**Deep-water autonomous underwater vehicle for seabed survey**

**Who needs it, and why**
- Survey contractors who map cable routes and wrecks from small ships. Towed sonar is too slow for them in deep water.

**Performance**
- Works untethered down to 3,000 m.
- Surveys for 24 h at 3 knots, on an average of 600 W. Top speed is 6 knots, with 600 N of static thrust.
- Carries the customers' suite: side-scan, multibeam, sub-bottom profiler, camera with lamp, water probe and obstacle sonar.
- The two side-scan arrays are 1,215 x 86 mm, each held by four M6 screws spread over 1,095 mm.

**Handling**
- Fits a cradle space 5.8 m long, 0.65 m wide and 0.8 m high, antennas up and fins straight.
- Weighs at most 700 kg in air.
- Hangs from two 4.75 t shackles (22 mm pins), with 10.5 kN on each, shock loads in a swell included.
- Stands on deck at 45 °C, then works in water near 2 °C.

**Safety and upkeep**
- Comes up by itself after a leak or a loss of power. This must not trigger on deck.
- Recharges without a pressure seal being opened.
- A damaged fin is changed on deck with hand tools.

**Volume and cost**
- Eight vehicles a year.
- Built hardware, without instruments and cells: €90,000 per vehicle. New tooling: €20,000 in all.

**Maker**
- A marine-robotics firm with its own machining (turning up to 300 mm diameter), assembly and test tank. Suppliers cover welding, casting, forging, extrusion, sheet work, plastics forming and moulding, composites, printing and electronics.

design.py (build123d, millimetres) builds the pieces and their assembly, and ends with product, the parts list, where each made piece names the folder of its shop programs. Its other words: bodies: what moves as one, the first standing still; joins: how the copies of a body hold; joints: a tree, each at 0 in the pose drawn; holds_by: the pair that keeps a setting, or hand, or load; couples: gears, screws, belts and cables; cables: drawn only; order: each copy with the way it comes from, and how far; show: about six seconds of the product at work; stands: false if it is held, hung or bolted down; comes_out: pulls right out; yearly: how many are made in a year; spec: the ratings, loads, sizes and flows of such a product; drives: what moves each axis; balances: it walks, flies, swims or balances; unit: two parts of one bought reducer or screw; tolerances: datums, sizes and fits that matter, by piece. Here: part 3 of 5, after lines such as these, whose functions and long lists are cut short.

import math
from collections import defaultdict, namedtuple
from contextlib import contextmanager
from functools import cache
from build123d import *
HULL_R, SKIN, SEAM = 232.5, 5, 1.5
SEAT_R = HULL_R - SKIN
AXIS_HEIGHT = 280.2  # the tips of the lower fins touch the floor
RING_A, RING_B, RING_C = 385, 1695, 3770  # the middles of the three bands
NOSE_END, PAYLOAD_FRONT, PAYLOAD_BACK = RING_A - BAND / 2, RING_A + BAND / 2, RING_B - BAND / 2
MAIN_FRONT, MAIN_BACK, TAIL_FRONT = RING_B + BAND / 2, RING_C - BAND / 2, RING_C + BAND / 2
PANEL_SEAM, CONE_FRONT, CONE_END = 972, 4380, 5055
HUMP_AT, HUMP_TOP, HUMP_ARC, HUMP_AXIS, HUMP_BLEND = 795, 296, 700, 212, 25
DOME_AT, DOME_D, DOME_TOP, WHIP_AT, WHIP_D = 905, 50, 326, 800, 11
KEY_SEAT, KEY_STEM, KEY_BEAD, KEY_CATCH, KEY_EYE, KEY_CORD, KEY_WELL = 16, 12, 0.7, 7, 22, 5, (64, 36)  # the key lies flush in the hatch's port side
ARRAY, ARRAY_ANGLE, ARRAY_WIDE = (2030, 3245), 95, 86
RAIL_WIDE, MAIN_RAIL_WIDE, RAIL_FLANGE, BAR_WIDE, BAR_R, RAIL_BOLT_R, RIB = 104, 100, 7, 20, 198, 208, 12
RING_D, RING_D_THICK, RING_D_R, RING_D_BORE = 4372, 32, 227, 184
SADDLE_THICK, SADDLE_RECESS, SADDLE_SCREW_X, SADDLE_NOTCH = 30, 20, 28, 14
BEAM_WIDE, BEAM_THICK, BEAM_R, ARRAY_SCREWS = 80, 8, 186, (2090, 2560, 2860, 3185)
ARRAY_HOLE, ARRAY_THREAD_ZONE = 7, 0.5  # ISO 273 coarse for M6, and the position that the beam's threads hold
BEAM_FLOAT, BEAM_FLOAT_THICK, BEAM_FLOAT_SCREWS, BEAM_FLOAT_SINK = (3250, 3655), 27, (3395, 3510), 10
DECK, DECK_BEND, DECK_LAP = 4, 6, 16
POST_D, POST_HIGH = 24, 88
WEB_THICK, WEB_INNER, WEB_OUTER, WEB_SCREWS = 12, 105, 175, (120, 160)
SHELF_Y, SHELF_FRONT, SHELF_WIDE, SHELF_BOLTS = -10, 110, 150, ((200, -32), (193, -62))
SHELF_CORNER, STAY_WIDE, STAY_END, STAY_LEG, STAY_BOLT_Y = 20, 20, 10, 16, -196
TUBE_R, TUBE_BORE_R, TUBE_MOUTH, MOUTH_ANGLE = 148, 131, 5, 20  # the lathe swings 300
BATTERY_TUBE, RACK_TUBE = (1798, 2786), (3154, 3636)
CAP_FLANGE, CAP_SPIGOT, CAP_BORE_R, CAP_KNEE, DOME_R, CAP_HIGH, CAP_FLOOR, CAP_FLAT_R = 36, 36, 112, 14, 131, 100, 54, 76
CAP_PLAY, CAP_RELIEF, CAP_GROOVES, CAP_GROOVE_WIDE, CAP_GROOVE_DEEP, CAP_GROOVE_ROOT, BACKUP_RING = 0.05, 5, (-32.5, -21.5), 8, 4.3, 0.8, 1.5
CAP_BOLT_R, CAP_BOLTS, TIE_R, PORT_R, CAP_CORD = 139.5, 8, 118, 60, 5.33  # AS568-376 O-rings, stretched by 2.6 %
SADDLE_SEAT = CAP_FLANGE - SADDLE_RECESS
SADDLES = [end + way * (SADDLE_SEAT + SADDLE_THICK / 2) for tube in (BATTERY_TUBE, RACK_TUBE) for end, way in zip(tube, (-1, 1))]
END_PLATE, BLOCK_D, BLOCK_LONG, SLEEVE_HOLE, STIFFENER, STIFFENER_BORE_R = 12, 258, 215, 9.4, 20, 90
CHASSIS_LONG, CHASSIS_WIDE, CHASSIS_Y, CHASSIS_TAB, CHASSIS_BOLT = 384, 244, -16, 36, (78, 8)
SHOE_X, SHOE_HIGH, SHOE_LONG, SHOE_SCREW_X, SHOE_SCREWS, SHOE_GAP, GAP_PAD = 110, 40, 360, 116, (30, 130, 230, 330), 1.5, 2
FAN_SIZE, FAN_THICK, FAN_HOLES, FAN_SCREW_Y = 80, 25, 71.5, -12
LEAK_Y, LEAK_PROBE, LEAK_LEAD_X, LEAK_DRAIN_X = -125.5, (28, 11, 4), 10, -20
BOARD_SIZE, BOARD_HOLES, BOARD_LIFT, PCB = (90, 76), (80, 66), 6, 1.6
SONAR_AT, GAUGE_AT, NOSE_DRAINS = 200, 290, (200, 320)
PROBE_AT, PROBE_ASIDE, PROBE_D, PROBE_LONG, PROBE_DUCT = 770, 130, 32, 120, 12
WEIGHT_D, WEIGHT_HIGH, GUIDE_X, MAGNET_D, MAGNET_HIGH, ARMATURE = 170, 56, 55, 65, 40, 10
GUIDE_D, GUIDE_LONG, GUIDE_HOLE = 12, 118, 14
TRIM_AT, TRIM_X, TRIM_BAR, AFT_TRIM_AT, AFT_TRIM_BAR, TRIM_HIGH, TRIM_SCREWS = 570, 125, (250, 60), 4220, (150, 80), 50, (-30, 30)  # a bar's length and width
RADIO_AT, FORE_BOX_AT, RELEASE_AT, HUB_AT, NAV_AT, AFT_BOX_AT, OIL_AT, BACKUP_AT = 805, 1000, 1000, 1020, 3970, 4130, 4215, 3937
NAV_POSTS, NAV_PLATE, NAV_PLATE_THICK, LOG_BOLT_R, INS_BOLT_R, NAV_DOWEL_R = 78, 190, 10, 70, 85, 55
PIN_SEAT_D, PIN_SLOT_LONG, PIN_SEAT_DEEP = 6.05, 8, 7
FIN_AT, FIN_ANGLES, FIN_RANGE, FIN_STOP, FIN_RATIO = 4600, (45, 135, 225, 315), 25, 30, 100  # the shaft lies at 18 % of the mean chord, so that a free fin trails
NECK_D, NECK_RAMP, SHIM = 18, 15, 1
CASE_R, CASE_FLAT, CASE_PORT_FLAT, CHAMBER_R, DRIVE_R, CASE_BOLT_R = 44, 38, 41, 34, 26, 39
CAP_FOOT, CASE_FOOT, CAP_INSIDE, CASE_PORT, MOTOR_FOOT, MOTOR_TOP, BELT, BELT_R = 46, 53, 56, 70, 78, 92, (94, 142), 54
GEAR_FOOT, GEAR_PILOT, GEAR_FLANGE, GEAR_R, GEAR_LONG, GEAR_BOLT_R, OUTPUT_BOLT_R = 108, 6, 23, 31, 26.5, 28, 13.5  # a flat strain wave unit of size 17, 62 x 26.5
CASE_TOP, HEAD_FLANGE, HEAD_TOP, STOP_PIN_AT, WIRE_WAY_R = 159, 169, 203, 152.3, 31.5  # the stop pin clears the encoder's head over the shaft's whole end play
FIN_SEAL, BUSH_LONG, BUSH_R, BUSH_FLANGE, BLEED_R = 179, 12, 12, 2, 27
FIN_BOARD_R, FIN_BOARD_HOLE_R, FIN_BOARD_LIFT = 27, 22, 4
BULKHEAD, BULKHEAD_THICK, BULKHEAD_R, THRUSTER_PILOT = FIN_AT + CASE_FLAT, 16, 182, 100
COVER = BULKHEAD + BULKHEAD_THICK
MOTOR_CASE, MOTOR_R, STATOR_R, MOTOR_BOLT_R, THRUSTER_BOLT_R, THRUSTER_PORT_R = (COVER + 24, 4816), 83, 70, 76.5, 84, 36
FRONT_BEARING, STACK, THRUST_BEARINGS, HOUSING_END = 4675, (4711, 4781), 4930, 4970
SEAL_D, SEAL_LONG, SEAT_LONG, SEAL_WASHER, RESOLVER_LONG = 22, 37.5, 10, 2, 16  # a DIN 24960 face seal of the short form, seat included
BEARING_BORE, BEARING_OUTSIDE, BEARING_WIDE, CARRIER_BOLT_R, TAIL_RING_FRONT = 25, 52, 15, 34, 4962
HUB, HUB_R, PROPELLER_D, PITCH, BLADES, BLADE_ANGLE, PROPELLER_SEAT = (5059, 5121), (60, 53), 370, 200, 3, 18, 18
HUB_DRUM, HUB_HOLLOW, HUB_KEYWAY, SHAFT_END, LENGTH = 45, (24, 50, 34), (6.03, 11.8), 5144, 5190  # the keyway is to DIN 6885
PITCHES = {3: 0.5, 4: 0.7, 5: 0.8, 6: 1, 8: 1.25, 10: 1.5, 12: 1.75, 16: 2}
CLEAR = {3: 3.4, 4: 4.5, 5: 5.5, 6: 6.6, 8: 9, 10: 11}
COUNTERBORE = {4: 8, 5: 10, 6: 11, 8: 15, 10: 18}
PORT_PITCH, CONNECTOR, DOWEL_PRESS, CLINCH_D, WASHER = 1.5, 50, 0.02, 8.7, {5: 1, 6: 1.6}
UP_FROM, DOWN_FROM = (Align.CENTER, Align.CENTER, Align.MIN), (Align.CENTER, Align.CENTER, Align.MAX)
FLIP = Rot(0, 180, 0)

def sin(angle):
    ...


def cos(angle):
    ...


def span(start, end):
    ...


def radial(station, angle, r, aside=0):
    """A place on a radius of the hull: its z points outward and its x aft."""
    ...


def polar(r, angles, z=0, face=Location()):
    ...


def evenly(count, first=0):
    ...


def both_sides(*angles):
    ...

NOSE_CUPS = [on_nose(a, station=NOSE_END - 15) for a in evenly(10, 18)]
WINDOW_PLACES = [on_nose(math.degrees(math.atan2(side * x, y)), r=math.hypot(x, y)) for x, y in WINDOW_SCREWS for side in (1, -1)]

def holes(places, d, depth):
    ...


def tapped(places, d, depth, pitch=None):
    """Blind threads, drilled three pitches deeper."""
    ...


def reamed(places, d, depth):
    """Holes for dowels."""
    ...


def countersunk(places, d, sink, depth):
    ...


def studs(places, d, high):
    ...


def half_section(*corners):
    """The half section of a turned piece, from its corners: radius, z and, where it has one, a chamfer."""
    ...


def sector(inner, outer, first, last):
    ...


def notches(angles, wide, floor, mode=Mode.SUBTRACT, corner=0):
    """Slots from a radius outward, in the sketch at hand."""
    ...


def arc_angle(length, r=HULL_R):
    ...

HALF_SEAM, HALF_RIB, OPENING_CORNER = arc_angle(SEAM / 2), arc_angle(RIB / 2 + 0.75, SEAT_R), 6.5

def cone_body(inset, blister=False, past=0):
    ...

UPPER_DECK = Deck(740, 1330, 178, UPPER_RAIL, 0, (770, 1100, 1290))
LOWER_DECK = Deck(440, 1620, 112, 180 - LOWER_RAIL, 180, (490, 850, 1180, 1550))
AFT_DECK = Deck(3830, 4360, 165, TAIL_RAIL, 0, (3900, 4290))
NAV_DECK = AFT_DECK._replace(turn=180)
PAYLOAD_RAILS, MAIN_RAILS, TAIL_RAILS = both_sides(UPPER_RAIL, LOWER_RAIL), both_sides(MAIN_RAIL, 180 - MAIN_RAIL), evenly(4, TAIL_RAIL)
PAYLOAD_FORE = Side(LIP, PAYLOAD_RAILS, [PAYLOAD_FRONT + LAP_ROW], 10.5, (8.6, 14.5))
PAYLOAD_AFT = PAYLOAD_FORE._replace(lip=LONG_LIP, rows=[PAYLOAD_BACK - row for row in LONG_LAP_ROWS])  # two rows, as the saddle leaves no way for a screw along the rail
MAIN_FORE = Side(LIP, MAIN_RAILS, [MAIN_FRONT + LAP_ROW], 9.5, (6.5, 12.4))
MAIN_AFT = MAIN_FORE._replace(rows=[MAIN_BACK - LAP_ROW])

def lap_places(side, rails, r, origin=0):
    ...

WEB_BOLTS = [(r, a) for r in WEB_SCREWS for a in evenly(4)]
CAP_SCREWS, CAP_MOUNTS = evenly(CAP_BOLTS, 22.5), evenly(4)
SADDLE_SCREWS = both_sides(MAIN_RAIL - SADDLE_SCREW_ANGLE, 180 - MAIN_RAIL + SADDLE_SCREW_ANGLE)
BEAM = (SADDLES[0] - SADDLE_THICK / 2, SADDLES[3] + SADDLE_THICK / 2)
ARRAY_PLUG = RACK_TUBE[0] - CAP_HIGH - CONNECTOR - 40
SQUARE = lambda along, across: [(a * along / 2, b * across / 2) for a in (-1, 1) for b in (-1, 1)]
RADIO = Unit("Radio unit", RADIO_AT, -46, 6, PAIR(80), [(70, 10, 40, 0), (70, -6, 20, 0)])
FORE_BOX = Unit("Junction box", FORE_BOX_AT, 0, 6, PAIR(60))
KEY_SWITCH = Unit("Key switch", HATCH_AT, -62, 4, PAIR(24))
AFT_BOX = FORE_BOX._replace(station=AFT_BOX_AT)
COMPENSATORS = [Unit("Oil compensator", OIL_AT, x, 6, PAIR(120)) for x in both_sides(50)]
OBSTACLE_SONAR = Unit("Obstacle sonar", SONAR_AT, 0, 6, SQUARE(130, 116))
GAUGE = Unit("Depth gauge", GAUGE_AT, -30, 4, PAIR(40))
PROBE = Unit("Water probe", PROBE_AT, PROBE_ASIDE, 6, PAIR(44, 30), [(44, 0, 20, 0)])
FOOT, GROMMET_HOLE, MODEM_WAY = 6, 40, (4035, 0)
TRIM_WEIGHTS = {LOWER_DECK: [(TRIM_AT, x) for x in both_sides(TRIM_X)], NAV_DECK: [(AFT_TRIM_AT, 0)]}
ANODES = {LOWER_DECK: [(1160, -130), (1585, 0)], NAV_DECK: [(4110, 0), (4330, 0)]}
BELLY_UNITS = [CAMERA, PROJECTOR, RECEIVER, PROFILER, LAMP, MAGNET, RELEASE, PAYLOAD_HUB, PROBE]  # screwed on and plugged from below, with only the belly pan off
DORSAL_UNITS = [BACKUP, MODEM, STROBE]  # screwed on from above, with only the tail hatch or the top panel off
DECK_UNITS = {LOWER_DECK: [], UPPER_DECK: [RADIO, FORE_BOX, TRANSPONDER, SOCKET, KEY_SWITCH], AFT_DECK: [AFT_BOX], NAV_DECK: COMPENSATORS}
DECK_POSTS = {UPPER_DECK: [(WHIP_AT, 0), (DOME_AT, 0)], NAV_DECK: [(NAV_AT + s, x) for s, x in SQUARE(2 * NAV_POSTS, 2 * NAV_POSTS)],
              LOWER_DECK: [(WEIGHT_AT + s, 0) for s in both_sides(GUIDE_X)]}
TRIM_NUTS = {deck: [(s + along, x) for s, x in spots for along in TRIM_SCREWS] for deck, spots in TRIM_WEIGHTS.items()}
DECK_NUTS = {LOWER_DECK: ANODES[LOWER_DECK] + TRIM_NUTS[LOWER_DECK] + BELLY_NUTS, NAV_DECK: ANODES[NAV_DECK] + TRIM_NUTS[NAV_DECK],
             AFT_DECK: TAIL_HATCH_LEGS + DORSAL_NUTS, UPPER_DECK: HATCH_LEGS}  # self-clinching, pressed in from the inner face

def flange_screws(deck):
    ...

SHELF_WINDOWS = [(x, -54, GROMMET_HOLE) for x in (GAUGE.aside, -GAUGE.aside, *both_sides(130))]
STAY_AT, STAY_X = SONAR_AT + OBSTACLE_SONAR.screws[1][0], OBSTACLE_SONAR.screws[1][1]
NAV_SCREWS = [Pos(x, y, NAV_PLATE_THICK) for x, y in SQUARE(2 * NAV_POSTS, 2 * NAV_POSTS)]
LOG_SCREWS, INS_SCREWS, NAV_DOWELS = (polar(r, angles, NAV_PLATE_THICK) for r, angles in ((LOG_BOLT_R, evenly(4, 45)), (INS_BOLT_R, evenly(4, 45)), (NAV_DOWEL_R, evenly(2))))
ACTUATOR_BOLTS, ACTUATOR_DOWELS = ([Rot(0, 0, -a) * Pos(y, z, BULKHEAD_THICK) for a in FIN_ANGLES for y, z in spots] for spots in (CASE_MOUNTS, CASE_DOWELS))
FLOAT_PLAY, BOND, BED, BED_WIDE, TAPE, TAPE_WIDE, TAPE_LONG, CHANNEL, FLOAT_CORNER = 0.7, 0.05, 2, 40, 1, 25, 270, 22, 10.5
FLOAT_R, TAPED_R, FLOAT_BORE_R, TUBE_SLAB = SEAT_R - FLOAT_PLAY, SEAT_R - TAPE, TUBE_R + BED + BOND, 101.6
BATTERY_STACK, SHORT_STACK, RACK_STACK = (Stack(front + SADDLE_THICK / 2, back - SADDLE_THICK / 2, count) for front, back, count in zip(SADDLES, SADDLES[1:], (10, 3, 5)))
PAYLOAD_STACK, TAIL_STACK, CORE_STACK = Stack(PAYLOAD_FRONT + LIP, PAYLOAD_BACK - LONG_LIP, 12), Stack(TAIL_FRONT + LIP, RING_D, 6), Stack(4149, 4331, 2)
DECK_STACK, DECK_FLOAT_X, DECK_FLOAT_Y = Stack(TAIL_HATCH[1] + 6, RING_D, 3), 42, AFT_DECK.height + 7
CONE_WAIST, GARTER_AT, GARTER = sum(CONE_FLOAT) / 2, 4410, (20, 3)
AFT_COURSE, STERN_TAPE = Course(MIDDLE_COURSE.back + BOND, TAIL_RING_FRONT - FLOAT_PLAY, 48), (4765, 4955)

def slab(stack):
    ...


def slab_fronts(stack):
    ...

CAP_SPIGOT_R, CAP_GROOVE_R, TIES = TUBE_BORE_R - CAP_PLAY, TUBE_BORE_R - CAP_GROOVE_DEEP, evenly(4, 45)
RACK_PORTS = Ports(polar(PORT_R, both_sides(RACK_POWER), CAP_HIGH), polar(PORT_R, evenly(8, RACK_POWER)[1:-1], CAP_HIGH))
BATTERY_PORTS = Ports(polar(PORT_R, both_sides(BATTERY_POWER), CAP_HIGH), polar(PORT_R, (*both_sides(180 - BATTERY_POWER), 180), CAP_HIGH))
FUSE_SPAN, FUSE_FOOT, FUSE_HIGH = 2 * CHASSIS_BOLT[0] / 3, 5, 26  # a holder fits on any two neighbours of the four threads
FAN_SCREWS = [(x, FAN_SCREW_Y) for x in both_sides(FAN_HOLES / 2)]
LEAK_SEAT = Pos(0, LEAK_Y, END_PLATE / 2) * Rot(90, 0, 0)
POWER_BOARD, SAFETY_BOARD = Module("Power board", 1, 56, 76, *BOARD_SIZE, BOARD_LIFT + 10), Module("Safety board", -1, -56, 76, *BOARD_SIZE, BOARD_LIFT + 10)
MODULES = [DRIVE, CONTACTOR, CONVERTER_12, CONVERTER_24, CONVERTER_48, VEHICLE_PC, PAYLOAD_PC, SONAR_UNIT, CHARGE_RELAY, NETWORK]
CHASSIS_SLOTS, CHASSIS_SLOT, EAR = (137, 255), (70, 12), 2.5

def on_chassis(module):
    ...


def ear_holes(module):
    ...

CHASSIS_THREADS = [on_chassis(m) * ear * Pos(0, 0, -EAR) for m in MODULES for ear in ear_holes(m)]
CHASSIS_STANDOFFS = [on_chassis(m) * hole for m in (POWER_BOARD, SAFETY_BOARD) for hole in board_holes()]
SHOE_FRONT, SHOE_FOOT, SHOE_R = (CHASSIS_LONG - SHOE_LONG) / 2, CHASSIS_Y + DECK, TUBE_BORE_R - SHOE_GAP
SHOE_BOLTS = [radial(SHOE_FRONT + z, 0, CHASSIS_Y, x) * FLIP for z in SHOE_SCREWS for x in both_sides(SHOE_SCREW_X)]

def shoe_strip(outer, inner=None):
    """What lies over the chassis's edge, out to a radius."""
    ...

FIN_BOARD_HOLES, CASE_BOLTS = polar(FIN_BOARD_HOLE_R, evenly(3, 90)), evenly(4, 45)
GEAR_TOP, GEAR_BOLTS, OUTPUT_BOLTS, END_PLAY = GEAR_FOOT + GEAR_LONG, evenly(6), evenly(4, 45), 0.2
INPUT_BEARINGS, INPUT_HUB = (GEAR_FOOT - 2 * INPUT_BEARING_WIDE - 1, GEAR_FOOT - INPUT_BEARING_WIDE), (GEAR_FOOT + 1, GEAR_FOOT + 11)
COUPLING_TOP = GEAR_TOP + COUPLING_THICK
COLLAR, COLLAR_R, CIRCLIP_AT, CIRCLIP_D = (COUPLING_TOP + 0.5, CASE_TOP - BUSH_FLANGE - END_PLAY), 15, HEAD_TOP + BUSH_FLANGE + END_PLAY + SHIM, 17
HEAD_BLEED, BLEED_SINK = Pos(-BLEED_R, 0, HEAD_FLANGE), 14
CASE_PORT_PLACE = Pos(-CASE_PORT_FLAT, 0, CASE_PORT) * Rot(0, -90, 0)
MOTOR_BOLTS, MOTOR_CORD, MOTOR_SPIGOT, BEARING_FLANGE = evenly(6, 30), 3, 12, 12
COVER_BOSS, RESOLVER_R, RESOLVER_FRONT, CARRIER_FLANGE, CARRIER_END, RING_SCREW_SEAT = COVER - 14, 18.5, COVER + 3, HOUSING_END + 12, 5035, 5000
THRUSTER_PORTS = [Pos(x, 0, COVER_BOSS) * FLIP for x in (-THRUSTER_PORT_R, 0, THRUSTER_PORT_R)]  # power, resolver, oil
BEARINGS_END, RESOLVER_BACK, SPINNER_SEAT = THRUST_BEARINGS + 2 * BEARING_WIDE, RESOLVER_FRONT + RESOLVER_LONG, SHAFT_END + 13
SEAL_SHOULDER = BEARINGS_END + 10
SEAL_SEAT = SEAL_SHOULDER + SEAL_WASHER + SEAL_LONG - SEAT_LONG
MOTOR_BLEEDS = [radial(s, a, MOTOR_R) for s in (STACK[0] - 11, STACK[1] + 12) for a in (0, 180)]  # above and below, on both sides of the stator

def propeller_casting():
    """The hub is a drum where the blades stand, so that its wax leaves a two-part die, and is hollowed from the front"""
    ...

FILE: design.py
def make_propeller():
    """At 600 N of thrust a blade's root bears 16 MPa, and its tip gives 0.3."""
    casting = propeller_casting()
    with BuildPart() as propeller:
        add(casting)
        reamed([Pos(0, 0, HUB[1])], PROPELLER_SEAT, span(*HUB))
        with Locations((0, 0, HUB[0])):
            Box(*HUB_KEYWAY, span(*HUB), align=(Align.CENTER, Align.MIN, Align.MIN), mode=Mode.SUBTRACT)
    return propeller.part


def make_spinner():
    base = HUB[1] + 0.5
    with BuildPart() as spinner:
        with BuildSketch(Plane.XZ):
            with BuildLine():
                Line((HUB_R[1], base), (HUB_R[1], base + 4))
                RadiusArc((HUB_R[1], base + 4), (9, LENGTH), -160)
                Polyline((9, LENGTH), (5.5, LENGTH), (5.5, SPINNER_SEAT), (3.3, SPINNER_SEAT), (3.3, SHAFT_END), (18, SHAFT_END), (18, base), (HUB_R[1], base))
            make_face()
        revolve(axis=Axis.Z)
    return spinner.part


# ================================================================ Drop weight. z points down from the armature's seat
# A permanent magnet holds it, with or without power, by twelve times its weight; a pulse through the magnet's coil lets it go
def make_drop_weight():
    with BuildPart() as weight:
        revolve(half_section((0, 0), (WEIGHT_D / 2, 0, 2), (WEIGHT_D / 2, WEIGHT_HIGH, 5), (0, WEIGHT_HIGH)), Axis.Z)
        holes([Pos(x, 0, WEIGHT_HIGH) for x in both_sides(GUIDE_X)], GUIDE_HOLE, WEIGHT_HIGH)
        tapped([FLIP], 8, 18)
    return weight.part


def make_guide_pin():
    with BuildPart() as pin:
        revolve(half_section((0, 0), (GUIDE_D / 2, 0, 0.5), (GUIDE_D / 2, GUIDE_LONG, 3), (0, GUIDE_LONG)), Axis.Z)
        tapped([FLIP], 6, 15)
    return pin.part


# ================================================================ Bought parts, drawn to their catalogue sizes
HEX_KEY = {3: 2.5, 4: 3, 5: 4, 6: 5, 8: 6, 10: 8}


def screw(head, d, long, top, key):
    with BuildPart() as part:
        revolve(half_section((0, -long), (d / 2, -long, d / 10), *head, (0, top)), Axis.Z)
        with BuildSketch(Plane.XY.offset(top)):
            RegularPolygon(key / 2, 6, major_radius=False)
        extrude(amount=-0.4 * d, mode=Mode.SUBTRACT)
    return part.part


def cap_screw(d, long):
    r = {3: 2.75, 4: 3.5, 5: 4.25, 6: 5, 8: 6.5, 10: 8}[d]
    return screw([(d / 2, 0), (r, 0), (r, d, d / 10)], d, long, d, HEX_KEY[d])


def flat_screw(d, long):
    return screw([(d / 2, -0.62 * d), (1.12 * d, 0)], d, long, 0, HEX_KEY[d] - 1)


def button_screw(d, long):
    r, high = 0.875 * d, 0.55 * d
    return screw([(d / 2, 0), (r, 0), (r, 0.15 * high), (0.88 * r, 0.45 * high), (0.66 * r, 0.78 * high), (0.45 * r, high)], d, long, high, HEX_KEY[d] - 1)


def tapping_screw():
    return screw([(1.75, 0), (3.3, 0), (3.3, 1.7), (2.2, 2.9)], 3.5, 13, 2.9, 2)


def turned(*corners):
    with BuildPart() as part:
        revolve(half_section(*corners), Axis.Z)
    return part.part


def ring(bore, outside, foot, top):
    return turned((bore / 2, foot), (outside / 2, foot), (outside / 2, top), (bore / 2, top))


def dowel(d, long):
    return turned((0, 0), (d / 2, 0, d / 10), (d / 2, long, d / 10), (0, long))


def lock_nut(d, flats, high, top):
    with BuildPart() as nut:
        with BuildSketch():
            RegularPolygon(flats / 2, 6, major_radius=False)
        extrude(amount=high)
        Cylinder(0.46 * flats, top, align=UP_FROM)
        holes([Pos(0, 0, top)], d, top)
    return nut.part


def o_ring(bore, cord):
    return Torus((bore + cord) / 2, cord / 2)


def key(middle, long, wide, floor):
    with BuildPart() as part:
        with BuildSketch(Plane.ZX.offset(floor)):
            with Locations((middle, 0)):
                SlotOverall(long, wide)
        extrude(amount=min(wide, 7))
    return part.part

def keyed_ring(bore, outside, foot, top, key_size):
    with BuildPart() as part:
        revolve(half_section((bore / 2, foot, 0.3), (outside / 2, foot), (outside / 2, top), (bore / 2, top, 0.3)), Axis.Z)
        with Locations((0, 0, foot)):
            Box(key_size[2] + 0.04, key_size[3] + min(key_size[2], 7) + 0.2, span(foot, top), align=(Align.CENTER, Align.MIN, Align.MIN), mode=Mode.SUBTRACT)
    return part.part


def fitting(thread, stud, flats, body, long):
    """A connector, valve or hose fitting that screws into a port at z = 0."""
    with BuildPart() as part:
        with BuildSketch():
            RegularPolygon(flats / 2, 6, major_radius=False)
        extrude(amount=8)
        revolve(half_section((0, -stud), (thread / 2, -stud, 0.8), (thread / 2, 8), (body / 2, 8), (body / 2, 0.6 * long), (0.4 * body, 0.6 * long), (0.4 * body, long, 2), (0, long)), Axis.Z)
    return part.part


def unit_threads(unit):
    return [{"male": False, "d": unit.thread, "pitch": PITCHES[unit.thread], "from": [x, y, 0], "to": [x, y, 14]} for x, y in unit.screws]


def plugs_of(unit, d):
    for aft, aside, high, heading in unit.plugs:
        studs([Pos(aft, aside, high) * Rot(0, 0, heading) * Rot(0, -90, 0)], d, 30)


def mounted(unit, *bodies):
    """A unit that stands on z = 0, with its tapped holes and its plugs."""
    with BuildPart() as part:
        for body in bodies:
            add(body)
        plugs_of(unit, 10)
        holes([Pos(x, y, 0) * FLIP for x, y in unit.screws], unit.thread, 14)
    return part.part


def footed(unit, body):
    """A unit whose screws go through its foot, from its own side of the deck."""
    foot = block(*(2 * max(abs(screw[k]) for screw in unit.screws) + 18 for k in (0, 1)), 0, FOOT)
    with BuildPart() as part:
        add(foot)
        add(body)
        plugs_of(unit, 14)
        holes([Pos(x, y, FOOT) for x, y in unit.screws], CLEAR[unit.thread], FOOT)
    return part.part


def block(long, wide, foot, top, corner=6):
    with BuildPart() as part:
        with BuildSketch(Plane.XY.offset(foot)):
            RectangleRounded(long, wide, corner)
        extrude(amount=span(foot, top))
    return part.part


def can(d, high, window=0):
    lens = [(window / 2, high), (window / 2, high - 2), (0, high - 2)] if window else [(0, high)]
    return turned((0, 0), (d / 2, 0, 1), (d / 2, high, 3), *lens)


def domed(d, high, round_over):
    with BuildPart() as part:
        Cylinder(d / 2, high, align=UP_FROM)
        fillet(part.edges().sort_by(Axis.Z)[-1], round_over)
    return part.part


def lying(d, long, z, x=0, y=0):
    return Pos(x, y, z) * Rot(0, 90, 0) * Cylinder(d / 2, long)


def junction_box():
    return mounted(FORE_BOX, block(90, 100, 0, 36), *(lying(14, 114, 18, 0, y) for y in both_sides(12, 36)))


RADIO_COAX = 68  # height of the whip's socket


def radio_unit():
    return mounted(RADIO, block(100, 24, 0, 16), lying(56, 120, 30), Pos(WHIP_AT - RADIO_AT, 0, 30) * can(10, RADIO_COAX - 30))


def key_switch():
    """A groove in its socket catches the key's bead, and a cross hole drains it."""
    bore, catch, body = KEY_STEM / 2 + 0.1, KEY_SEAT - KEY_CATCH, mounted(KEY_SWITCH, block(34, 26, 0, KEY_SEAT))
    with BuildPart() as switch:
        add(body)
        revolve(half_section((0, 2), (bore + 1, 2), (bore + 1, catch), (bore, catch), (bore, KEY_SEAT - 1), (bore + 1, KEY_SEAT), (0, KEY_SEAT)), Axis.Z, mode=Mode.SUBTRACT)
        holes([Pos(0, 13, 4) * Rot(-90, 0, 0)], 3, 13)
    return switch.part


def magnetic_key():
    """Its rubber stem holds the magnet, and a bead on it snaps into the socket. A gloved finger or a boat hook pulls it by its eye, and a lanyard keeps it aboard."""
    stem, bead, flange = KEY_STEM / 2, KEY_STEM / 2 + 0.1 + KEY_BEAD, 3
    eye = split(Pos(0, 0, flange - 1 + KEY_EYE / 2) * Rot(0, 90, 0) * o_ring(KEY_EYE, KEY_CORD), Plane.XY.offset(0.5))
    with BuildPart() as part:
        revolve(half_section((0, -13), (stem - 1, -13), (bead, -KEY_CATCH - 1.5), (bead, -KEY_CATCH), (stem, -KEY_CATCH), (stem, 0), (11, 0), (11, flange, 0.5), (0, flange)), Axis.Z)
        add(eye)
    return part.part


def water_probe():
    """Its cell is a duct along the hull, which stands 24 off the skin, clear of the boundary layer."""
    return footed(PROBE, can(PROBE_D, PROBE_LONG) - lying(PROBE_DUCT, 2 * PROBE_D, PROBE_LONG - 10))


def obstacle_sonar():
    feet = [Pos(x, y, 0) * Cylinder(8, 8, align=UP_FROM) for x, y in OBSTACLE_SONAR.screws]
    return mounted(OBSTACLE_SONAR, block(170, 135, 8, 116, 8), Pos(-60, 0, 20) * Cylinder(60, 84, align=UP_FROM), lying(22, 40, 60, 95, -45), *feet)


def flank_array():
    base = BEAM_R + BEAM_THICK
    hull = lying(2 * HULL_R, 3 * span(*ARRAY), -base)
    with BuildPart() as array:
        with BuildSketch():
            RectangleRounded(span(*ARRAY), ARRAY_WIDE, OPENING_CORNER - 2, align=(Align.MIN, Align.CENTER))
        extrude(amount=span(base, HULL_R) + 1)
        add(hull, mode=Mode.INTERSECT)
        with Locations((ARRAY_PLUG - ARRAY[0], 0, 0)):
            Cylinder(10, 40, align=DOWN_FROM)
        seats = [Pos(s - ARRAY[0], 0, span(base, HULL_R)) for s in ARRAY_SCREWS]
        holes(seats, ARRAY_HOLE, span(base, HULL_R))
        holes(seats, COUNTERBORE[6], span(base + 32, HULL_R))
    return array.part


def pin_seats(face):
    """A hole for one dowel, and for the other a slot that points at it: it sets the heading, whatever their distance."""
    hole, slot = (Pos(0, 0, -NAV_PLATE_THICK) * place * face for place in NAV_DOWELS)
    with BuildSketch() as outline:
        SlotOverall(PIN_SLOT_LONG, PIN_SEAT_D, rotation=90)
    holes([hole], PIN_SEAT_D, PIN_SEAT_DEEP)
    extrude(slot * outline.sketch, amount=-PIN_SEAT_DEEP, mode=Mode.SUBTRACT)


def doppler_log():
    with BuildPart() as log:
        revolve(half_section((0, 0), (87, 0, 1), (87, -118), (30, -140), (0, -140)), Axis.Z)
        studs([Rot(0, 0, a) * Pos(58, 0, -127) * Rot(0, 159, 0) for a in evenly(4, 45)], 50, 6)
        studs([Pos(80, 0, -27) * Rot(0, 90, 0)], 18, 22)
        holes([Pos(0, 0, -NAV_PLATE_THICK) * hole for hole in LOG_SCREWS], 6, 12)
        pin_seats(Location())
    return log.part


def inertial_unit():
    with BuildPart() as unit:
        revolve(half_section((0, 0), (93, 0), (93, 8), (77, 8), (77, 150, 6), (0, 150)), Axis.Z)
        studs([Pos(70, 0, 83) * Rot(0, 90, 0), Pos(-70, 0, 83) * Rot(0, -90, 0)], 18, 30)
        holes([Pos(0, 0, 8 - NAV_PLATE_THICK) * hole for hole in INS_SCREWS], CLEAR[6], 8)
        pin_seats(FLIP)
    return unit.part


def satellite_antenna():
    body = domed(DOME_D, DOME_TOP - UPPER_DECK.height - POST_HIGH, 24)
    with BuildPart() as antenna:
        add(body)
        Cylinder(4, 14, align=DOWN_FROM)
    return antenna.part


def whip_antenna():
    """Bent aft by the flow."""
    base = HUMP_TOP + 2 - UPPER_DECK.height - POST_HIGH
    with BuildPart() as whip:
        with BuildLine():
            bend = TangentArc((0, 0, base), (30, 0, base + 62), tangent=(0, 0, 1))
            Line(bend @ 1, bend @ 1 + (bend % 1) * 62)
        with BuildSketch(Plane.XY.offset(base)):
            Circle(WHIP_D / 2)
        sweep()
        Cylinder(8, base, align=UP_FROM)
        Cylinder(4, 14, align=DOWN_FROM)
    return whip.part


def battery_block():
    with BuildPart() as cells:
        revolve(half_section((0, 0), (BLOCK_D / 2, 0, 2), (BLOCK_D / 2, BLOCK_LONG, 2), (0, BLOCK_LONG)), Axis.Z)
        holes(polar(TIE_R, TIES, BLOCK_LONG), SLEEVE_HOLE, BLOCK_LONG)
        holes([Pos(0, 60, BLOCK_LONG)], 44, BLOCK_LONG)
    return cells.part


def fuse_holder(wide=22):
    with BuildPart() as holder:
        Box(FUSE_SPAN + 14, wide, FUSE_FOOT, align=UP_FROM)
        Box(FUSE_SPAN - 14, wide, FUSE_HIGH, align=UP_FROM)
        holes([Pos(x, 0, FUSE_FOOT) for x in both_sides(FUSE_SPAN / 2)], CLEAR[5], FUSE_FOOT)
    return holder.part


def gap_pad():
    """Drawn at its free thickness; the tube squeezes it by a quarter."""
    with BuildPart() as pad:
        extrude(shoe_strip(SHOE_R + GAP_PAD, SHOE_R), amount=SHOE_LONG, dir=(0, 0, 1))
    return pad.part


def fan():
    with BuildPart() as frame:
        with BuildSketch():
            RectangleRounded(FAN_SIZE, FAN_SIZE, 4)
            Circle(FAN_SIZE / 2 - 2, mode=Mode.SUBTRACT)
            Circle(16)
            with PolarLocations(26, 4, 45):
                Rectangle(28, 4)
        extrude(amount=FAN_THICK)
        holes([Pos(x, y, FAN_THICK) for x, y in SQUARE(FAN_HOLES, FAN_HOLES)], CLEAR[4], FAN_THICK)
    return frame.part


def leak_probe():
    with BuildPart() as probe:
        Box(*LEAK_PROBE, align=UP_FROM)
        countersunk([Pos(0, 0, LEAK_PROBE[2])], CLEAR[4], 9.4, LEAK_PROBE[2])
    return probe.part


def backup_ring():
    return turned((CAP_GROOVE_R, 0, CAP_GROOVE_ROOT), (TUBE_BORE_R, 0), (TUBE_BORE_R, BACKUP_RING), (CAP_GROOVE_R, BACKUP_RING))


def panel_tape():
    half = arc_angle(TAPE_WIDE / 2, SEAT_R)
    with BuildPart() as tape:
        extrude(sector(TAPED_R, SEAT_R, -half, half), amount=TAPE_LONG, dir=(0, 0, 1))
    return tape.part


def cone_tape():
    outer, inner = (Pos(0, 0, CONE_FRONT) * cone_body(inset) for inset in (SKIN, SKIN + TAPE))
    with BuildPart() as tape:
        with Locations((0, 0, STERN_TAPE[0])):
            Box(TAPE_WIDE, HULL_R, span(*STERN_TAPE), align=(Align.CENTER, Align.MIN, Align.MIN))
        add(outer, mode=Mode.INTERSECT)
        add(inner, mode=Mode.SUBTRACT)
    return tape.part


def grommet(long, wide, lip=1.5):
    """Edge strip that lines a hole or a slot in a sheet whose face is z = 0."""
    outline = lambda grow: SlotOverall(long + 2 * grow, wide + 2 * grow) if long > wide else Circle(wide / 2 + grow)
    with BuildPart() as liner:
        for grow, top, thick, mode in ((lip, 2, 2, Mode.ADD), (0, 0, DECK, Mode.ADD), (lip, -DECK, 2, Mode.ADD), (-lip, 2, DECK + 4, Mode.SUBTRACT)):
            with BuildSketch(Plane.XY.offset(top)):
                outline(grow)
            extrude(amount=-thick, mode=mode)
    return liner.part


def circlip():
    with BuildPart() as clip:
        with BuildSketch():
            Circle(CIRCLIP_D / 2 + 2.6)
            with Locations(*polar(CIRCLIP_D / 2 + 2, both_sides(13))):
                Circle(1.5)
            Circle(CIRCLIP_D / 2, mode=Mode.SUBTRACT)
            notches([0], 1.8, 0)
        extrude(amount=1.2)
    return clip.part


def rack_module(module):
    with BuildPart() as case:
        Box(module.long, module.wide, EAR, align=UP_FROM)
        Box(module.long - 20, module.wide, module.high, align=UP_FROM)
        Box(module.long - 34, 12, module.high + 6, align=UP_FROM)
        holes(ear_holes(module), CLEAR[3], EAR)
    return case.part


def gearbox_case():
    """The circular spline, and the outer ring of the output's cross roller bearing."""
    r, flange, top = GEAR_R - 0.02, GEAR_FOOT + GEAR_FLANGE, GEAR_TOP - 0.5
    with BuildPart() as case:
        revolve(half_section((18.7, GEAR_FOOT), (r, GEAR_FOOT, 0.5), (r, flange), (25, flange), (25, top), (20.1, top), (20.1, INPUT_HUB[1] + 1), (18.7, INPUT_HUB[1] + 1)), Axis.Z)
        holes(polar(GEAR_BOLT_R, GEAR_BOLTS, flange), CLEAR[3], GEAR_FLANGE)
    return case.part


def gearbox_output():
    """The flexspline's cup round the wave generator, and the output flange."""
    foot, floor = INPUT_HUB[0], INPUT_HUB[1] + 1.2
    with BuildPart() as output:
        revolve(half_section((0, floor), (18.1, floor), (18.1, foot), (18.6, foot), (18.6, floor), (20, floor), (20, GEAR_TOP), (0, GEAR_TOP)), Axis.Z)
        holes(polar(OUTPUT_BOLT_R, OUTPUT_BOLTS, GEAR_TOP), 5, 10)
    return output.part


def stator(bore, outside, stack, end_turns):
    (front, back), inner, outer = stack, bore / 2, outside / 2
    return turned((inner, front), (inner + 2, front), (inner + 2, front - end_turns), (0.92 * outer, front - end_turns, 1), (0.92 * outer, front), (outer, front), (outer, back),
                  (0.92 * outer, back), (0.92 * outer, back + end_turns, 1), (inner + 2, back + end_turns), (inner + 2, back), (inner, back))


def seal_head():
    """Its rubber bellows grips the shaft, and its spring stands on a washer."""
    grip, back = SEAL_D / 2 - 0.03, SEAT_LONG - SEAL_LONG
    return turned((grip, back, 0.4), (17, back), (17, -6), (15, -6), (15, 0), (grip + 1, 0), (grip + 1, -8), (grip, -8))


def armature():
    with BuildPart() as plate:
        Cylinder(MAGNET_D / 2, ARMATURE, align=DOWN_FROM)
        countersunk([Pos(0, 0, -ARMATURE) * FLIP], CLEAR[8], 18.9, ARMATURE)
    return plate.part


# ================================================================ Where each copy stands, in the order of assembly
HULL = Location(Plane((0, 0, AXIS_HEIGHT), x_dir=(0, -1, 0), z_dir=(-1, 0, 0)))
FORE, AFT, UP, DOWN = (0, 0, -1), (0, 0, 1), (0, 1, 0), (0, -1, 0)
places, bodies, joins, benches = defaultdict(list), defaultdict(list, hull=[]), [], [[]]


def point(p):
    return [round(v, 3) for v in (HULL * Pos(p)).position]


def direction(way):
    return [round(v, 5) + 0 for v in (HULL * Pos(Vector(way).normalized())).position - HULL.position]


def normal(place):
    return (place * Pos(0, 0, 1)).position - place.position


def outward(angle):
    return (sin(angle), cos(angle), 0)


def stand(name, place, body=None):
    places[name].append(HULL * place)
    copy = f"{name}-{len(places[name])}"
    if body:
        bodies[body].append(copy)
    return copy


def step(copies, way, travel):
    benches[-1].append({"put": copies, "from": direction(way), "travel": travel})
    return copies


def fit(name, where, travel, way=None, body=None, onto=None, by=None):
    """Puts copies on from a direction, or each along its own z; "by" names their join with the copy "onto"."""
    ways, copies = defaultdict(list), []
    for place in where if isinstance(where, list) else [where]:
        copies.append(stand(name, place, body))
        ways[tuple(round(v, 5) for v in (way or normal(place)))].append(copies[-1])
    for key_way, alike in ways.items():
        step(alike, key_way, travel)
    if by:
        joins.extend([copy, onto, by] for copy in copies)
    return copies if isinstance(where, list) else copies[0]


def stretch(name, where, body=None, how="opened"):
    """O-rings and circlips are opened over their lands; grommet strips are laid round their holes."""
    benches[-1].append({"put": [stand(name, place, body) for place in where], "in_place": how})
    return benches[-1][-1]["put"]


@contextmanager
def bench(name, way, travel):
    benches.append([])
    yield
    steps = benches.pop()
    benches[-1].append({"group": name, "steps": steps})
    step(["@" + name], way, travel)


def at(station, angle=0):
    return Pos(0, 0, station) * Rot(0, 0, -angle)


def each(frame, where):
    return [frame * place for place in where]


def screws(d, long, where, body=None):
    return fit(f"Screw M{d}x{long}", where, long + 2, body=body)


def washed(d, long, where, body=None, travel=0):
    """Screws on washers."""
    fit(f"Washer M{d}", where, max(travel, 15), body=body)
    fit(f"Screw M{d}x{long}", [place * Pos(0, 0, WASHER[d]) for place in where], max(travel, long + 2), body=body)


def on_deck(deck, station, aside=0, inner=False):
    return radial(station, deck.turn, deck.height - DECK * inner, aside) * Rot(180 * inner, 0, 0)


def mount(unit, place):
    copy = fit(unit.name, place, 40)
    screws(unit.thread, 16, [place * Pos(x, y, -DECK) * FLIP for x, y in unit.screws])
    return copy


def screw_down(units, deck):
    for unit in units:
        seat = on_deck(deck, unit.station, unit.aside)
        fit(unit.name, seat, 130)
        screws(6, 16, [seat * Pos(x, y, FOOT) for x, y in unit.screws])


def deck_with_rails(deck, name, rail_name, rail_front):
    sheet = fit(name, at(deck.front, deck.turn), 20)
    fit("Clinch nut", [on_deck(deck, *spot, inner=True) for spot in DECK_NUTS[deck]], 10, onto=sheet, by="press")
    for a in both_sides(deck.rails):
        fit(rail_name, at(rail_front, deck.turn + a), 20, outward(deck.turn + a))
    screws(6, 16, each(at(deck.front, deck.turn), flange_screws(deck)))
    if deck in ANODES:
        fit("Anode", [on_deck(deck, *spot) for spot in ANODES[deck]], 20)
        screws(6, 20, [on_deck(deck, *spot) * Pos(0, 0, 12) for spot in ANODES[deck]])


def posts(deck, inner=False):
    where = [on_deck(deck, *spot, inner) for spot in DECK_POSTS[deck]]
    fit("Post", where, 20)
    screws(8, 20, [place * Pos(0, 0, -DECK) * FLIP for place in where])
    return [place * Pos(0, 0, POST_HIGH) for place in where]


def cap_frame(tube, end):
    return at(tube[end]) * (Location() if end else FLIP)


def dress_cap(name, frame, ports=None, fittings=()):
    fit(name, frame, 20)
    stretch("Back-up ring", [frame * Pos(0, 0, z) for z in CAP_GROOVES])
    stretch("Cap O-ring", [frame * Pos(0, 0, z + (BACKUP_RING + CAP_GROOVE_WIDE) / 2) for z in CAP_GROOVES])
    if ports:
        fit("Power connector", each(frame, ports.power), 20)
    for kind in dict.fromkeys(fittings):
        fit(kind, [frame * port for port, there in zip(ports.signal, fittings) if there == kind], 20)


def fuses(name, plate, offsets):
    """On the underside of an end plate."""
    holders = [plate * Pos(x, CHASSIS_BOLT[1], 0) * FLIP for x in offsets]
    fit(name, holders, 20)
    screws(5, 16, [holder * Pos(x, 0, FUSE_FOOT) for holder in holders for x in both_sides(FUSE_SPAN / 2)])


def watched_plate(place):
    """An end plate with a leak probe."""
    fit("End plate", place, 20)
    fit("Leak probe", place * LEAK_SEAT, 20)
    fit("Flat screw M4x12", place * LEAK_SEAT * Pos(0, 0, LEAK_PROBE[2] - 0.22), 14)


def close_housing(tube):
    """The caps' own screws, then the saddles."""
    for end in (0, 1):
        cap = cap_frame(tube, end)
        washed(5, 50, each(cap, polar(CAP_BOLT_R, CAP_SCREWS, CAP_FLANGE)))
        fit("Saddle", cap * Pos(0, 0, SADDLE_SEAT), 160)
        washed(6, 25, each(cap, polar(CAP_BOLT_R, CAP_MOUNTS, SADDLE_SEAT + SADDLE_THICK)))


def housing_floats(tube, stack):
    pitch = span(stack.front, stack.back) / stack.count
    middles = [stack.front + (k + 0.5) * pitch for k in range(stack.count)]
    beds = stretch("Float bed", [at(s - BED_WIDE / 2) for s in middles], how="wound")
    joins.extend([bed, tube, "glue"] for bed in beds)
    fronts, backs = ([at(s + way * TUBE_SLAB / 2) for s in middles] for way in (-1, 1))
    for name, where, a in (("Long float", fronts, 0), ("Long float", [p * at(0, 180) for p in fronts], 180), ("Flank float", fronts, 90), ("Flank float", [p * FLIP for p in backs], -90)):
        joins.extend([copy, bed, "glue"] for copy, bed in zip(fit(name, where, 100, outward(a)), beds))


def bonded(name, where):
    """Slabs, each bonded on the last."""
    slabs = [fit(name, where[0], 20, AFT)]
    for place in where[1:]:
        slabs.append(fit(name, place, 20, AFT, onto=slabs[-1], by="glue"))
    return slabs


def deck_floats(panel, turn):
    for side in (1, -1):
        tape, = taped(panel, DECK_STACK, [turn + side * 20], outward(turn + 180))
        with bench(f"deck floats at {turn + side * 20}", outward(turn + 180), 70):
            slabs = bonded("Deck float", [at(s, turn) if side > 0 else at(s + slab(DECK_STACK), turn) * FLIP for s in slab_fronts(DECK_STACK)])
        joins.extend([block, tape, "glue"] for block in slabs)


def taped(panel, stack, angles, inward):
    """Lays strips of tape along a panel, under a stack of floats."""
    count = span(stack.front, stack.back) // TAPE_LONG
    starts = [stack.front + (k + 0.5) * span(stack.front, stack.back) / count - TAPE_LONG / 2 for k in range(int(count))]
    return fit("Panel tape", [at(s, a) for s in starts for a in angles], 130, inward, onto=panel, by="glue")


def rotor_bearing(place, shaft, case, body, way):
    inner, outer = step([stand("Rotor bearing inner", place, body), stand("Rotor bearing outer", place)], way, 55)
    joins.extend([[inner, shaft, "press"], [outer, case, "glue"]])


def rail_bolts(station, angles, way, long=50):
    screws(10, long, polar(RAIL_BOLT_R, angles, station, FLIP if way == FORE else Location()))


def lap_screws(side):
    fit("Lap screw", lap_places(side, side.rails, SEAT_R - 0.34), 27)


def trim(name, deck):
    fit(name, [on_deck(deck, *spot) for spot in TRIM_WEIGHTS[deck]], 80)
    screws(6, 60, [on_deck(deck, *spot) * Pos(0, 0, TRIM_HIGH) for spot in TRIM_NUTS[deck]])


def skin_screws(where, kind, long_screw=None, travel=14):
    fit({"plug": "Skin plug", "dark plug": "Dark skin plug", "cup": "Skin cup", "pale cup": "Pale skin cup"}[kind], where, 8)
    fit(long_screw or ("Black skin screw" if kind == "cup" else "Skin screw"), [place * Pos(0, 0, -0.18) for place in where], travel)


LEAD, BLANK, ZINC, RACK_FRONT = "Bulkhead connector", "Blanking plug", "Anode plug", RACK_TUBE[0] + CAP_SPIGOT + END_PLATE
RACK_BACK = RACK_FRONT + CHASSIS_LONG + END_PLATE
PACK = at(BATTERY_TUBE[1] - CAP_SPIGOT - END_PLATE) * FLIP  # the blocks are stacked forward from the aft cap
PACK_LONG, TIE_LONG = 4 * BLOCK_LONG + STIFFENER, 926

# Battery housing
dress_cap("Battery cap", cap_frame(BATTERY_TUBE, 1), BATTERY_PORTS, ["Relief valve", ZINC, "Vacuum valve"])
with bench("fuse plate", FORE, 40):
    watched_plate(PACK * Pos(0, 0, -END_PLATE))
    fuses("String fuse", PACK * Pos(0, 0, -END_PLATE), both_sides(FUSE_SPAN))
fit("Tie rod", each(PACK, polar(TIE_R, TIES, TIE_LONG - END_PLATE - 12)), 30)
fit("Rod sleeve", each(PACK, polar(TIE_R, TIES)), TIE_LONG)
stacked = 0
for name, long in [("Battery block", BLOCK_LONG)] * 2 + [("Stiffener", STIFFENER)] + [("Battery block", BLOCK_LONG)] * 2:
    fit(name, PACK * Pos(0, 0, stacked), TIE_LONG - stacked)
    stacked += long
with bench("switch plate", FORE, 40):
    watched_plate(PACK * Pos(0, 0, stacked))
stacked += END_PLATE
fit("Washer M6", each(PACK, polar(TIE_R, TIES, stacked)), 30)
fit("Nut M6", each(PACK, polar(TIE_R, TIES, stacked + WASHER[6])), 20)
fuses("String switch", PACK * Pos(0, 0, stacked) * FLIP, both_sides(FUSE_SPAN))
housing = fit("Battery tube", at(BATTERY_TUBE[0]), span(*BATTERY_TUBE), FORE)
with bench("battery fore cap", FORE, 60):
    dress_cap("Battery dome", cap_frame(BATTERY_TUBE, 0))
close_housing(BATTERY_TUBE)
housing_floats(housing, BATTERY_STACK)

# Main bay
for a in MAIN_RAILS:
    fit("Main rail", at(MAIN_FRONT, a), 60, outward(a))
with bench("electronics housing", AFT, 800):
    dress_cap("Rack cap", cap_frame(RACK_TUBE, 0), RACK_PORTS, [LEAD, LEAD, ZINC, LEAD, LEAD, LEAD])
    with bench("charge fuse plate", AFT, 40):
        watched_plate(at(RACK_FRONT - END_PLATE))
        fuses("Charge fuse", at(RACK_FRONT - END_PLATE), [0])
    washed(6, 25, polar(TIE_R, TIES, RACK_FRONT))
    with bench("chassis", AFT, 20):
        chassis = fit("Chassis", at(RACK_FRONT), 20)
        fit("Standoff", [at(RACK_FRONT) * place * Pos(0, 0, -DECK) for place in CHASSIS_STANDOFFS[:4]], 14, DOWN, onto=chassis, by="press")
        fit("Standoff", [at(RACK_FRONT) * place * Pos(0, 0, -DECK) for place in CHASSIS_STANDOFFS[4:]], 14, UP, onto=chassis, by="press")
        stretch("Slot grommet", [radial(RACK_FRONT + z, 0, CHASSIS_Y + DECK) for z in CHASSIS_SLOTS])
    washed(5, 16, [Pos(x, CHASSIS_BOLT[1], RACK_FRONT + DECK) for x in both_sides(CHASSIS_BOLT[0])])
    fit("End plate", at(RACK_FRONT + CHASSIS_LONG), 20)
    washed(5, 16, [Pos(x, CHASSIS_BOLT[1], RACK_FRONT + CHASSIS_LONG - DECK) * FLIP for x in both_sides(CHASSIS_BOLT[0])])
    for side, seat in (("starboard", at(RACK_FRONT + SHOE_FRONT)), ("port", at(RACK_FRONT + SHOE_FRONT + SHOE_LONG) * FLIP)):
        with bench(side + " heat shoe", UP, 50):
            shoe = fit("Heat shoe", seat, 20)
            fit("Gap pad", seat, 20, normal(seat * Rot(0, 90, 0)), onto=shoe, by="glue")
    screws(4, 12, each(at(RACK_FRONT), SHOE_BOLTS))
    fit("Fan", Pos(0, FAN_SCREW_Y - FAN_HOLES / 2, RACK_BACK), 20)
    screws(4, 35, [Pos(x, y, RACK_BACK + FAN_THICK) for x, y in FAN_SCREWS])
    for module in MODULES:
        fit(module.name, at(RACK_FRONT) * on_chassis(module), 140)
    screws(3, 6, [at(RACK_FRONT) * place * Pos(0, 0, EAR) for place in CHASSIS_THREADS])
    for module in (POWER_BOARD, SAFETY_BOARD):
        fit(module.name, at(RACK_FRONT) * on_chassis(module) * Pos(0, 0, BOARD_LIFT), 140)
    screws(3, 10, [at(RACK_FRONT) * place * Pos(0, 0, BOARD_LIFT + PCB) for place in CHASSIS_STANDOFFS])
    housing = fit("Rack tube", at(RACK_TUBE[0]), span(*RACK_TUBE))
    with bench("rack aft cap", AFT, 50):
        dress_cap("Rack cap", cap_frame(RACK_TUBE, 1), RACK_PORTS, [LEAD, "Relief valve", ZINC, "Vacuum valve", LEAD, BLANK])
    close_housing(RACK_TUBE)
    housing_floats(housing, RACK_STACK)
fit("Flat screw M6x25", [radial(s, a, SEAT_R - 0.48) for s in SADDLES for a in SADDLE_SCREWS], 27)
for a in both_sides(ARRAY_ANGLE):
    fit("Array beam", radial(BEAM[0], a, BEAM_R), 60)
    fit("Flat screw M8x25", [radial(s, a, BEAM_R + BEAM_THICK - 0.34) for s in SADDLES], 27)
    fit("Flank array", radial(ARRAY[0], a, BEAM_R + BEAM_THICK), 90)
    fit("Black screw M6x40", [radial(s, a, BEAM_R + BEAM_THICK + 32) for s in ARRAY_SCREWS], 42)
    fit("Beam float", radial(BEAM_FLOAT[0], a, BEAM_R + BEAM_THICK), 50)
    screws(6, 25, [radial(s, a, BEAM_R + BEAM_THICK + BEAM_FLOAT_THICK - BEAM_FLOAT_SINK) for s in BEAM_FLOAT_SCREWS])

# Payload bay
fit("Middle ring", at(RING_B), 130, FORE)
rail_bolts(PAYLOAD_BACK + 11, MAIN_RAILS, FORE)
lap_screws(MAIN_FORE)
with bench("payload tray", FORE, 70):
    deck_with_rails(LOWER_DECK, "Payload deck", "Lower rail", PAYLOAD_FRONT)
    fit("Guide pin", [on_deck(LOWER_DECK, *spot) for spot in DECK_POSTS[LOWER_DECK]], 20)
    screws(6, 16, [on_deck(LOWER_DECK, *spot, inner=True) for spot in DECK_POSTS[LOWER_DECK]])
with bench("antenna tray", FORE, 70):
    deck_with_rails(UPPER_DECK, "Antenna deck", "Upper rail", PAYLOAD_FRONT)
    MOUNTED = {unit.name: mount(unit, on_deck(UPPER_DECK, unit.station, unit.aside)) for unit in DECK_UNITS[UPPER_DECK]}
    WHIP_SEAT, DOME_SEAT = posts(UPPER_DECK)
    fit("Satellite antenna", DOME_SEAT, 20)
lap_screws(PAYLOAD_AFT)
with bench("payload floats", FORE, PAYLOAD_STACK.back - PAYLOAD_FRONT + 20):
    bonded("Payload float", [at(s) for s in slab_fronts(PAYLOAD_STACK)])
fit("Nose ring", at(RING_A), 60, FORE)
rail_bolts(NOSE_END + 11, PAYLOAD_RAILS, FORE)
lap_screws(PAYLOAD_FORE)
screw_down(BELLY_UNITS, LOWER_DECK)
trim("Trim weight", LOWER_DECK)

with bench("nose sensors", FORE, 40):
    fit("Sonar shelf", at(SHELF_FRONT), 20)
    stretch("Grommet", [Pos(*SHELF_WINDOWS[0][:2], NOSE_END)])
    mount(GAUGE, radial(GAUGE_AT, 0, SHELF_Y - DECK, GAUGE.aside) * Rot(180, 0, 0))
    fit(OBSTACLE_SONAR.name, radial(SONAR_AT, 0, SHELF_Y), 40)
    screws(6, 16, [radial(SONAR_AT + s, 0, SHELF_Y - DECK, x) * FLIP for s, x in OBSTACLE_SONAR.screws[2:]])
    fit("Shelf stay", [Pos(x, 0, 0) for x in both_sides(STAY_X)], 20, DOWN)
    screws(6, 20, [radial(STAY_AT, 0, SHELF_Y - 2 * DECK, x) * FLIP for x in both_sides(STAY_X)])
screws(6, 16, [Pos(side * x, y, NOSE_END - DECK) * FLIP for x, y in (*SHELF_BOLTS, (STAY_X, STAY_BOLT_Y)) for side in (1, -1)])

# Tail bay. With the skins off, the aft ring's screws part the hull here, and both housings slide out aft between the main rails
fit("Collar float", at(0), 120)
NAV = on_deck(NAV_DECK, NAV_AT, inner=True) * Pos(0, 0, POST_HIGH)
with bench("tail bay", AFT, 130):
    fit("Aft ring", at(RING_C), 20)
    with bench("navigation tray", AFT, 60):
        deck_with_rails(NAV_DECK, "Navigation deck", "Tail rail", TAIL_FRONT)
        for unit in COMPENSATORS:
            mount(unit, on_deck(NAV_DECK, unit.station, unit.aside, inner=True))
        posts(NAV_DECK, inner=True)
        with bench("navigation pair", UP, 150):
            plate = fit("Navigation plate", NAV, 20)
            fit("Dowel 6x20", [NAV * place * Pos(0, 0, -15) for place in NAV_DOWELS], 20, onto=plate, by="press")
            fit("Doppler log", NAV, 20, DOWN)
            fit("Flat screw M6x20", [NAV * place * Pos(0, 0, -0.28) for place in LOG_SCREWS], 22)
            fit("Inertial unit", NAV * Pos(0, 0, NAV_PLATE_THICK), 20)
            screws(6, 16, [NAV * place * Pos(0, 0, 8) for place in INS_SCREWS])
        screws(8, 25, each(NAV, NAV_SCREWS))
    with bench("modem tray", AFT, 60):
        deck_with_rails(AFT_DECK, "Modem deck", "Tail rail", TAIL_FRONT)
        stretch("Grommet", [on_deck(AFT_DECK, *MODEM_WAY)])
        mount(AFT_BOX, on_deck(AFT_DECK, AFT_BOX_AT, inner=True))
    rail_bolts(MAIN_BACK + 11, TAIL_RAILS, FORE)
rail_bolts(TAIL_FRONT - 11, MAIN_RAILS, AFT)
lap_screws(MAIN_AFT)
screw_down(DORSAL_UNITS, AFT_DECK)
trim("Aft trim weight", NAV_DECK)
with bench("cone frame", AFT, 60):
    fit("Cone ring", at(RING_D), 20)
    fit("Tail web", [radial(RING_D + RING_D_THICK, a, WEB_INNER, WEB_THICK / 2) * Rot(90, 0, 0) for a in evenly(4)], 20, AFT)
    fit("Flat screw M6x45", [place for r, a in WEB_BOLTS for place in polar(r, [a], RING_D + 0.28, FLIP)], 47)
rail_bolts(RING_D + RING_D_THICK - 11, TAIL_RAILS, AFT, 40)
fit("Ring float", [at(RING_D, a) for a in TAIL_RAILS], 280)

# Tail: four actuators and the thruster on one bulkhead
ACTUATORS, FINS = [radial(FIN_AT, a, 0) for a in FIN_ANGLES], ["upper starboard fin", "lower starboard fin", "lower port fin", "upper port fin"]
SHAFT = at(0, BLADE_ANGLE)
with bench("tail", AFT, 130):
    bulkhead = fit("Tail bulkhead", at(BULKHEAD), 20)
    fit("Dowel 6x20", each(at(BULKHEAD - BULKHEAD_THICK - 7), ACTUATOR_DOWELS), 25, FORE, onto=bulkhead, by="press")
    for frame, fin in zip(ACTUATORS, FINS):
        out = normal(frame)
        with bench(fin + " actuator", FORE, 20):
            case = fit("Actuator case", frame, 20)
            fit("Fin stator", frame, 50, -out, onto=case, by="glue")
            across, rotor = normal(frame * Rot(-90, 0, 0)), fin + " rotor"
            with bench(fin + " rotor shaft", out, 90):
                axle = fit("Rotor shaft", frame, 20, body=rotor)
                rotor_bearing(frame * Pos(0, 0, INPUT_BEARINGS[1]), axle, case, rotor, -out)
                fit("Fin key", frame, 10, across, rotor)
            rotor_bearing(frame * Pos(0, 0, INPUT_BEARINGS[0]), axle, case, rotor, -out)
            fit("Fin rotor", frame, 50, -out, rotor, axle, "glue")
            gearbox, generator, _ = step([stand("Gearbox case", frame), stand("Gearbox input", frame, rotor), stand("Gearbox output", frame, fin)], out, 60)
            joins.append([generator, axle, "glue"])  # retaining compound keeps the wave generator from wandering along its key
            screws(3, 30, each(frame, polar(GEAR_BOLT_R, GEAR_BOLTS, GEAR_FOOT + GEAR_FLANGE)))
            fit("Fin coupling", frame, 30, body=fin)
            screws(5, 12, each(frame, polar(OUTPUT_BOLT_R, OUTPUT_BOLTS, COUPLING_TOP - 5.5)), fin)
            fit("Encoder head", frame, 30, onto=gearbox, by="glue")
            with bench(fin + " shaft", out, 40):
                stock = fit("Fin shaft", frame, 20, body=fin)
                fit("Stop pin", frame * Pos(0, -COLLAR_R, STOP_PIN_AT) * Rot(-90, 0, 0), 32, body=fin, onto=stock, by="press")
                fit("Encoder ring", frame, 30, -out, fin, stock, "glue")
            with bench(fin + " head", out, 180):
                head = fit("Actuator head", frame, 20)
                stretch("Shaft seal", [frame * Pos(0, 0, FIN_SEAL + 1.7)])
                fit("Fin bush", [frame * Pos(0, 0, HEAD_TOP), frame * Pos(0, 0, CASE_TOP) * FLIP], 25, onto=head, by="press")
                stretch("Actuator O-ring", [frame * Pos(0, 0, CASE_TOP - 4.35)])
            screws(4, 20, each(frame, polar(CASE_BOLT_R, CASE_BOLTS, HEAD_FLANGE)))
            fit("Bleed screw", frame * HEAD_BLEED * Pos(0, 0, -0.28), 14)
            fit("Shim washer", frame * Pos(0, 0, CIRCLIP_AT - SHIM), 110, body=fin)
            stretch("Circlip", [frame * Pos(0, 0, CIRCLIP_AT)], fin)
            with bench(fin + " driver", -out, 25):
                fit("Actuator cap", frame, 20)
                stretch("Actuator O-ring", [frame * Pos(0, 0, CASE_FOOT + 4.35)])
                fit("Board spacer", each(frame * Pos(0, 0, CAP_INSIDE), FIN_BOARD_HOLES), 10)
                fit("Fin driver board", frame * Pos(0, 0, CAP_INSIDE + FIN_BOARD_LIFT), 10)
                screws(3, 10, each(frame * Pos(0, 0, CAP_INSIDE + FIN_BOARD_LIFT + PCB), FIN_BOARD_HOLES))
            screws(4, 16, each(frame, polar(CASE_BOLT_R, CASE_BOLTS, CAP_FOOT, FLIP)))
            fit("Hose fitting", frame * CASE_PORT_PLACE, 12)
    screws(6, 20, [at(BULKHEAD - 7) * place for place in ACTUATOR_BOLTS])
    with bench("thruster", AFT, 90):
        case = fit("Motor case", at(0), 20)
        fit("Thruster stator", at(0), 130, FORE, onto=case, by="glue")
        with bench("bearing housing", AFT, 25):
            fit("Bearing housing", at(0), 20)
            stretch("Housing O-ring", [at(MOTOR_CASE[1] - 6)])
        screws(6, 25, polar(MOTOR_BOLT_R, MOTOR_BOLTS, MOTOR_CASE[1] + BEARING_FLANGE))
        with bench("rotor", FORE, 480):
            shaft = fit("Propeller shaft", SHAFT, 20, body="propeller")
            fit("Rotor key", SHAFT, 12, outward(BLADE_ANGLE), "propeller")
            fit("Thruster rotor", SHAFT, 130, FORE, "propeller", shaft, "glue")
            inner, _ = step([stand("Front bearing inner", at(FRONT_BEARING), "propeller"), stand("Front bearing outer", at(FRONT_BEARING))], FORE, 40)
            joins.append([inner, shaft, "press"])
            fit("Resolver rotor", at(RESOLVER_FRONT), 25, FORE, "propeller", shaft, "glue")
        for k in (0, 1):
            seat = at(THRUST_BEARINGS + k * BEARING_WIDE)
            inner, _ = step([stand("Thrust bearing inner", seat, "propeller"), stand("Thrust bearing outer", seat)], AFT, 220)
            joins.append([inner, shaft, "press"])
        fit("Bearing nut", at(BEARINGS_END), 190, body="propeller")
        fit("Seal washer", at(SEAL_SHOULDER), 180, body="propeller")
        fit("Seal head", at(SEAL_SEAT), 180, body="propeller", onto=shaft, by="press")  # its rubber bellows grips, and its spring holds it both ways
        with bench("seal carrier", AFT, 190):
            carrier = fit("Seal carrier", at(0), 20)
            fit("Seal seat", at(SEAL_SEAT), 70, FORE, onto=carrier, by="press")  # it sits in a rubber cup, and the head's spring keeps it on its shoulder
            stretch("Carrier O-ring", [at(BEARINGS_END + 4.85)])
        screws(5, 16, polar(CARRIER_BOLT_R, evenly(4), CARRIER_FLANGE - 6))
        with bench("motor cover", FORE, 40):
            cover = fit("Motor cover", at(0), 20)
            fit("Resolver stator", at(RESOLVER_FRONT), 40, onto=cover, by="glue")
            stretch("Cover O-ring", [at(MOTOR_CASE[0] + 6)])
            fit("Power connector", THRUSTER_PORTS[0], 20)
            fit(LEAD, THRUSTER_PORTS[1], 20)
            fit("Oil fitting", THRUSTER_PORTS[2], 20)
        screws(6, 30, polar(MOTOR_BOLT_R, [a + 15 for a in MOTOR_BOLTS], COVER + 7, FLIP))
        fit("Bleed screw", [place * Pos(0, 0, -0.28) for place in MOTOR_BLEEDS], 14)
    screws(8, 35, polar(THRUSTER_BOLT_R, evenly(4), BULKHEAD, FLIP))
    fit("Tail ring", at(0), 190)
    screws(5, 40, polar(CARRIER_BOLT_R, evenly(4, 45), RING_SCREW_SEAT))
screws(6, 30, [place for r, a in WEB_BOLTS for place in polar(r, [a], COVER)])
CONE_FLOATS = [fit("Cone float", at(CONE_FRONT, a), 170, outward(a)) for a in FIN_ANGLES]
joins.extend([garter, block, "tie"] for garter in stretch("Float garter", [at(GARTER_AT)]) for block in CONE_FLOATS)

# Skins
with bench("nose", FORE, 320):
    fit("Nose shell", at(0), 20)
    fit("Nose window", at(0), 370)
    fit("Tapping screw", WINDOW_PLACES, 15)
skin_screws(NOSE_CUPS, "cup")
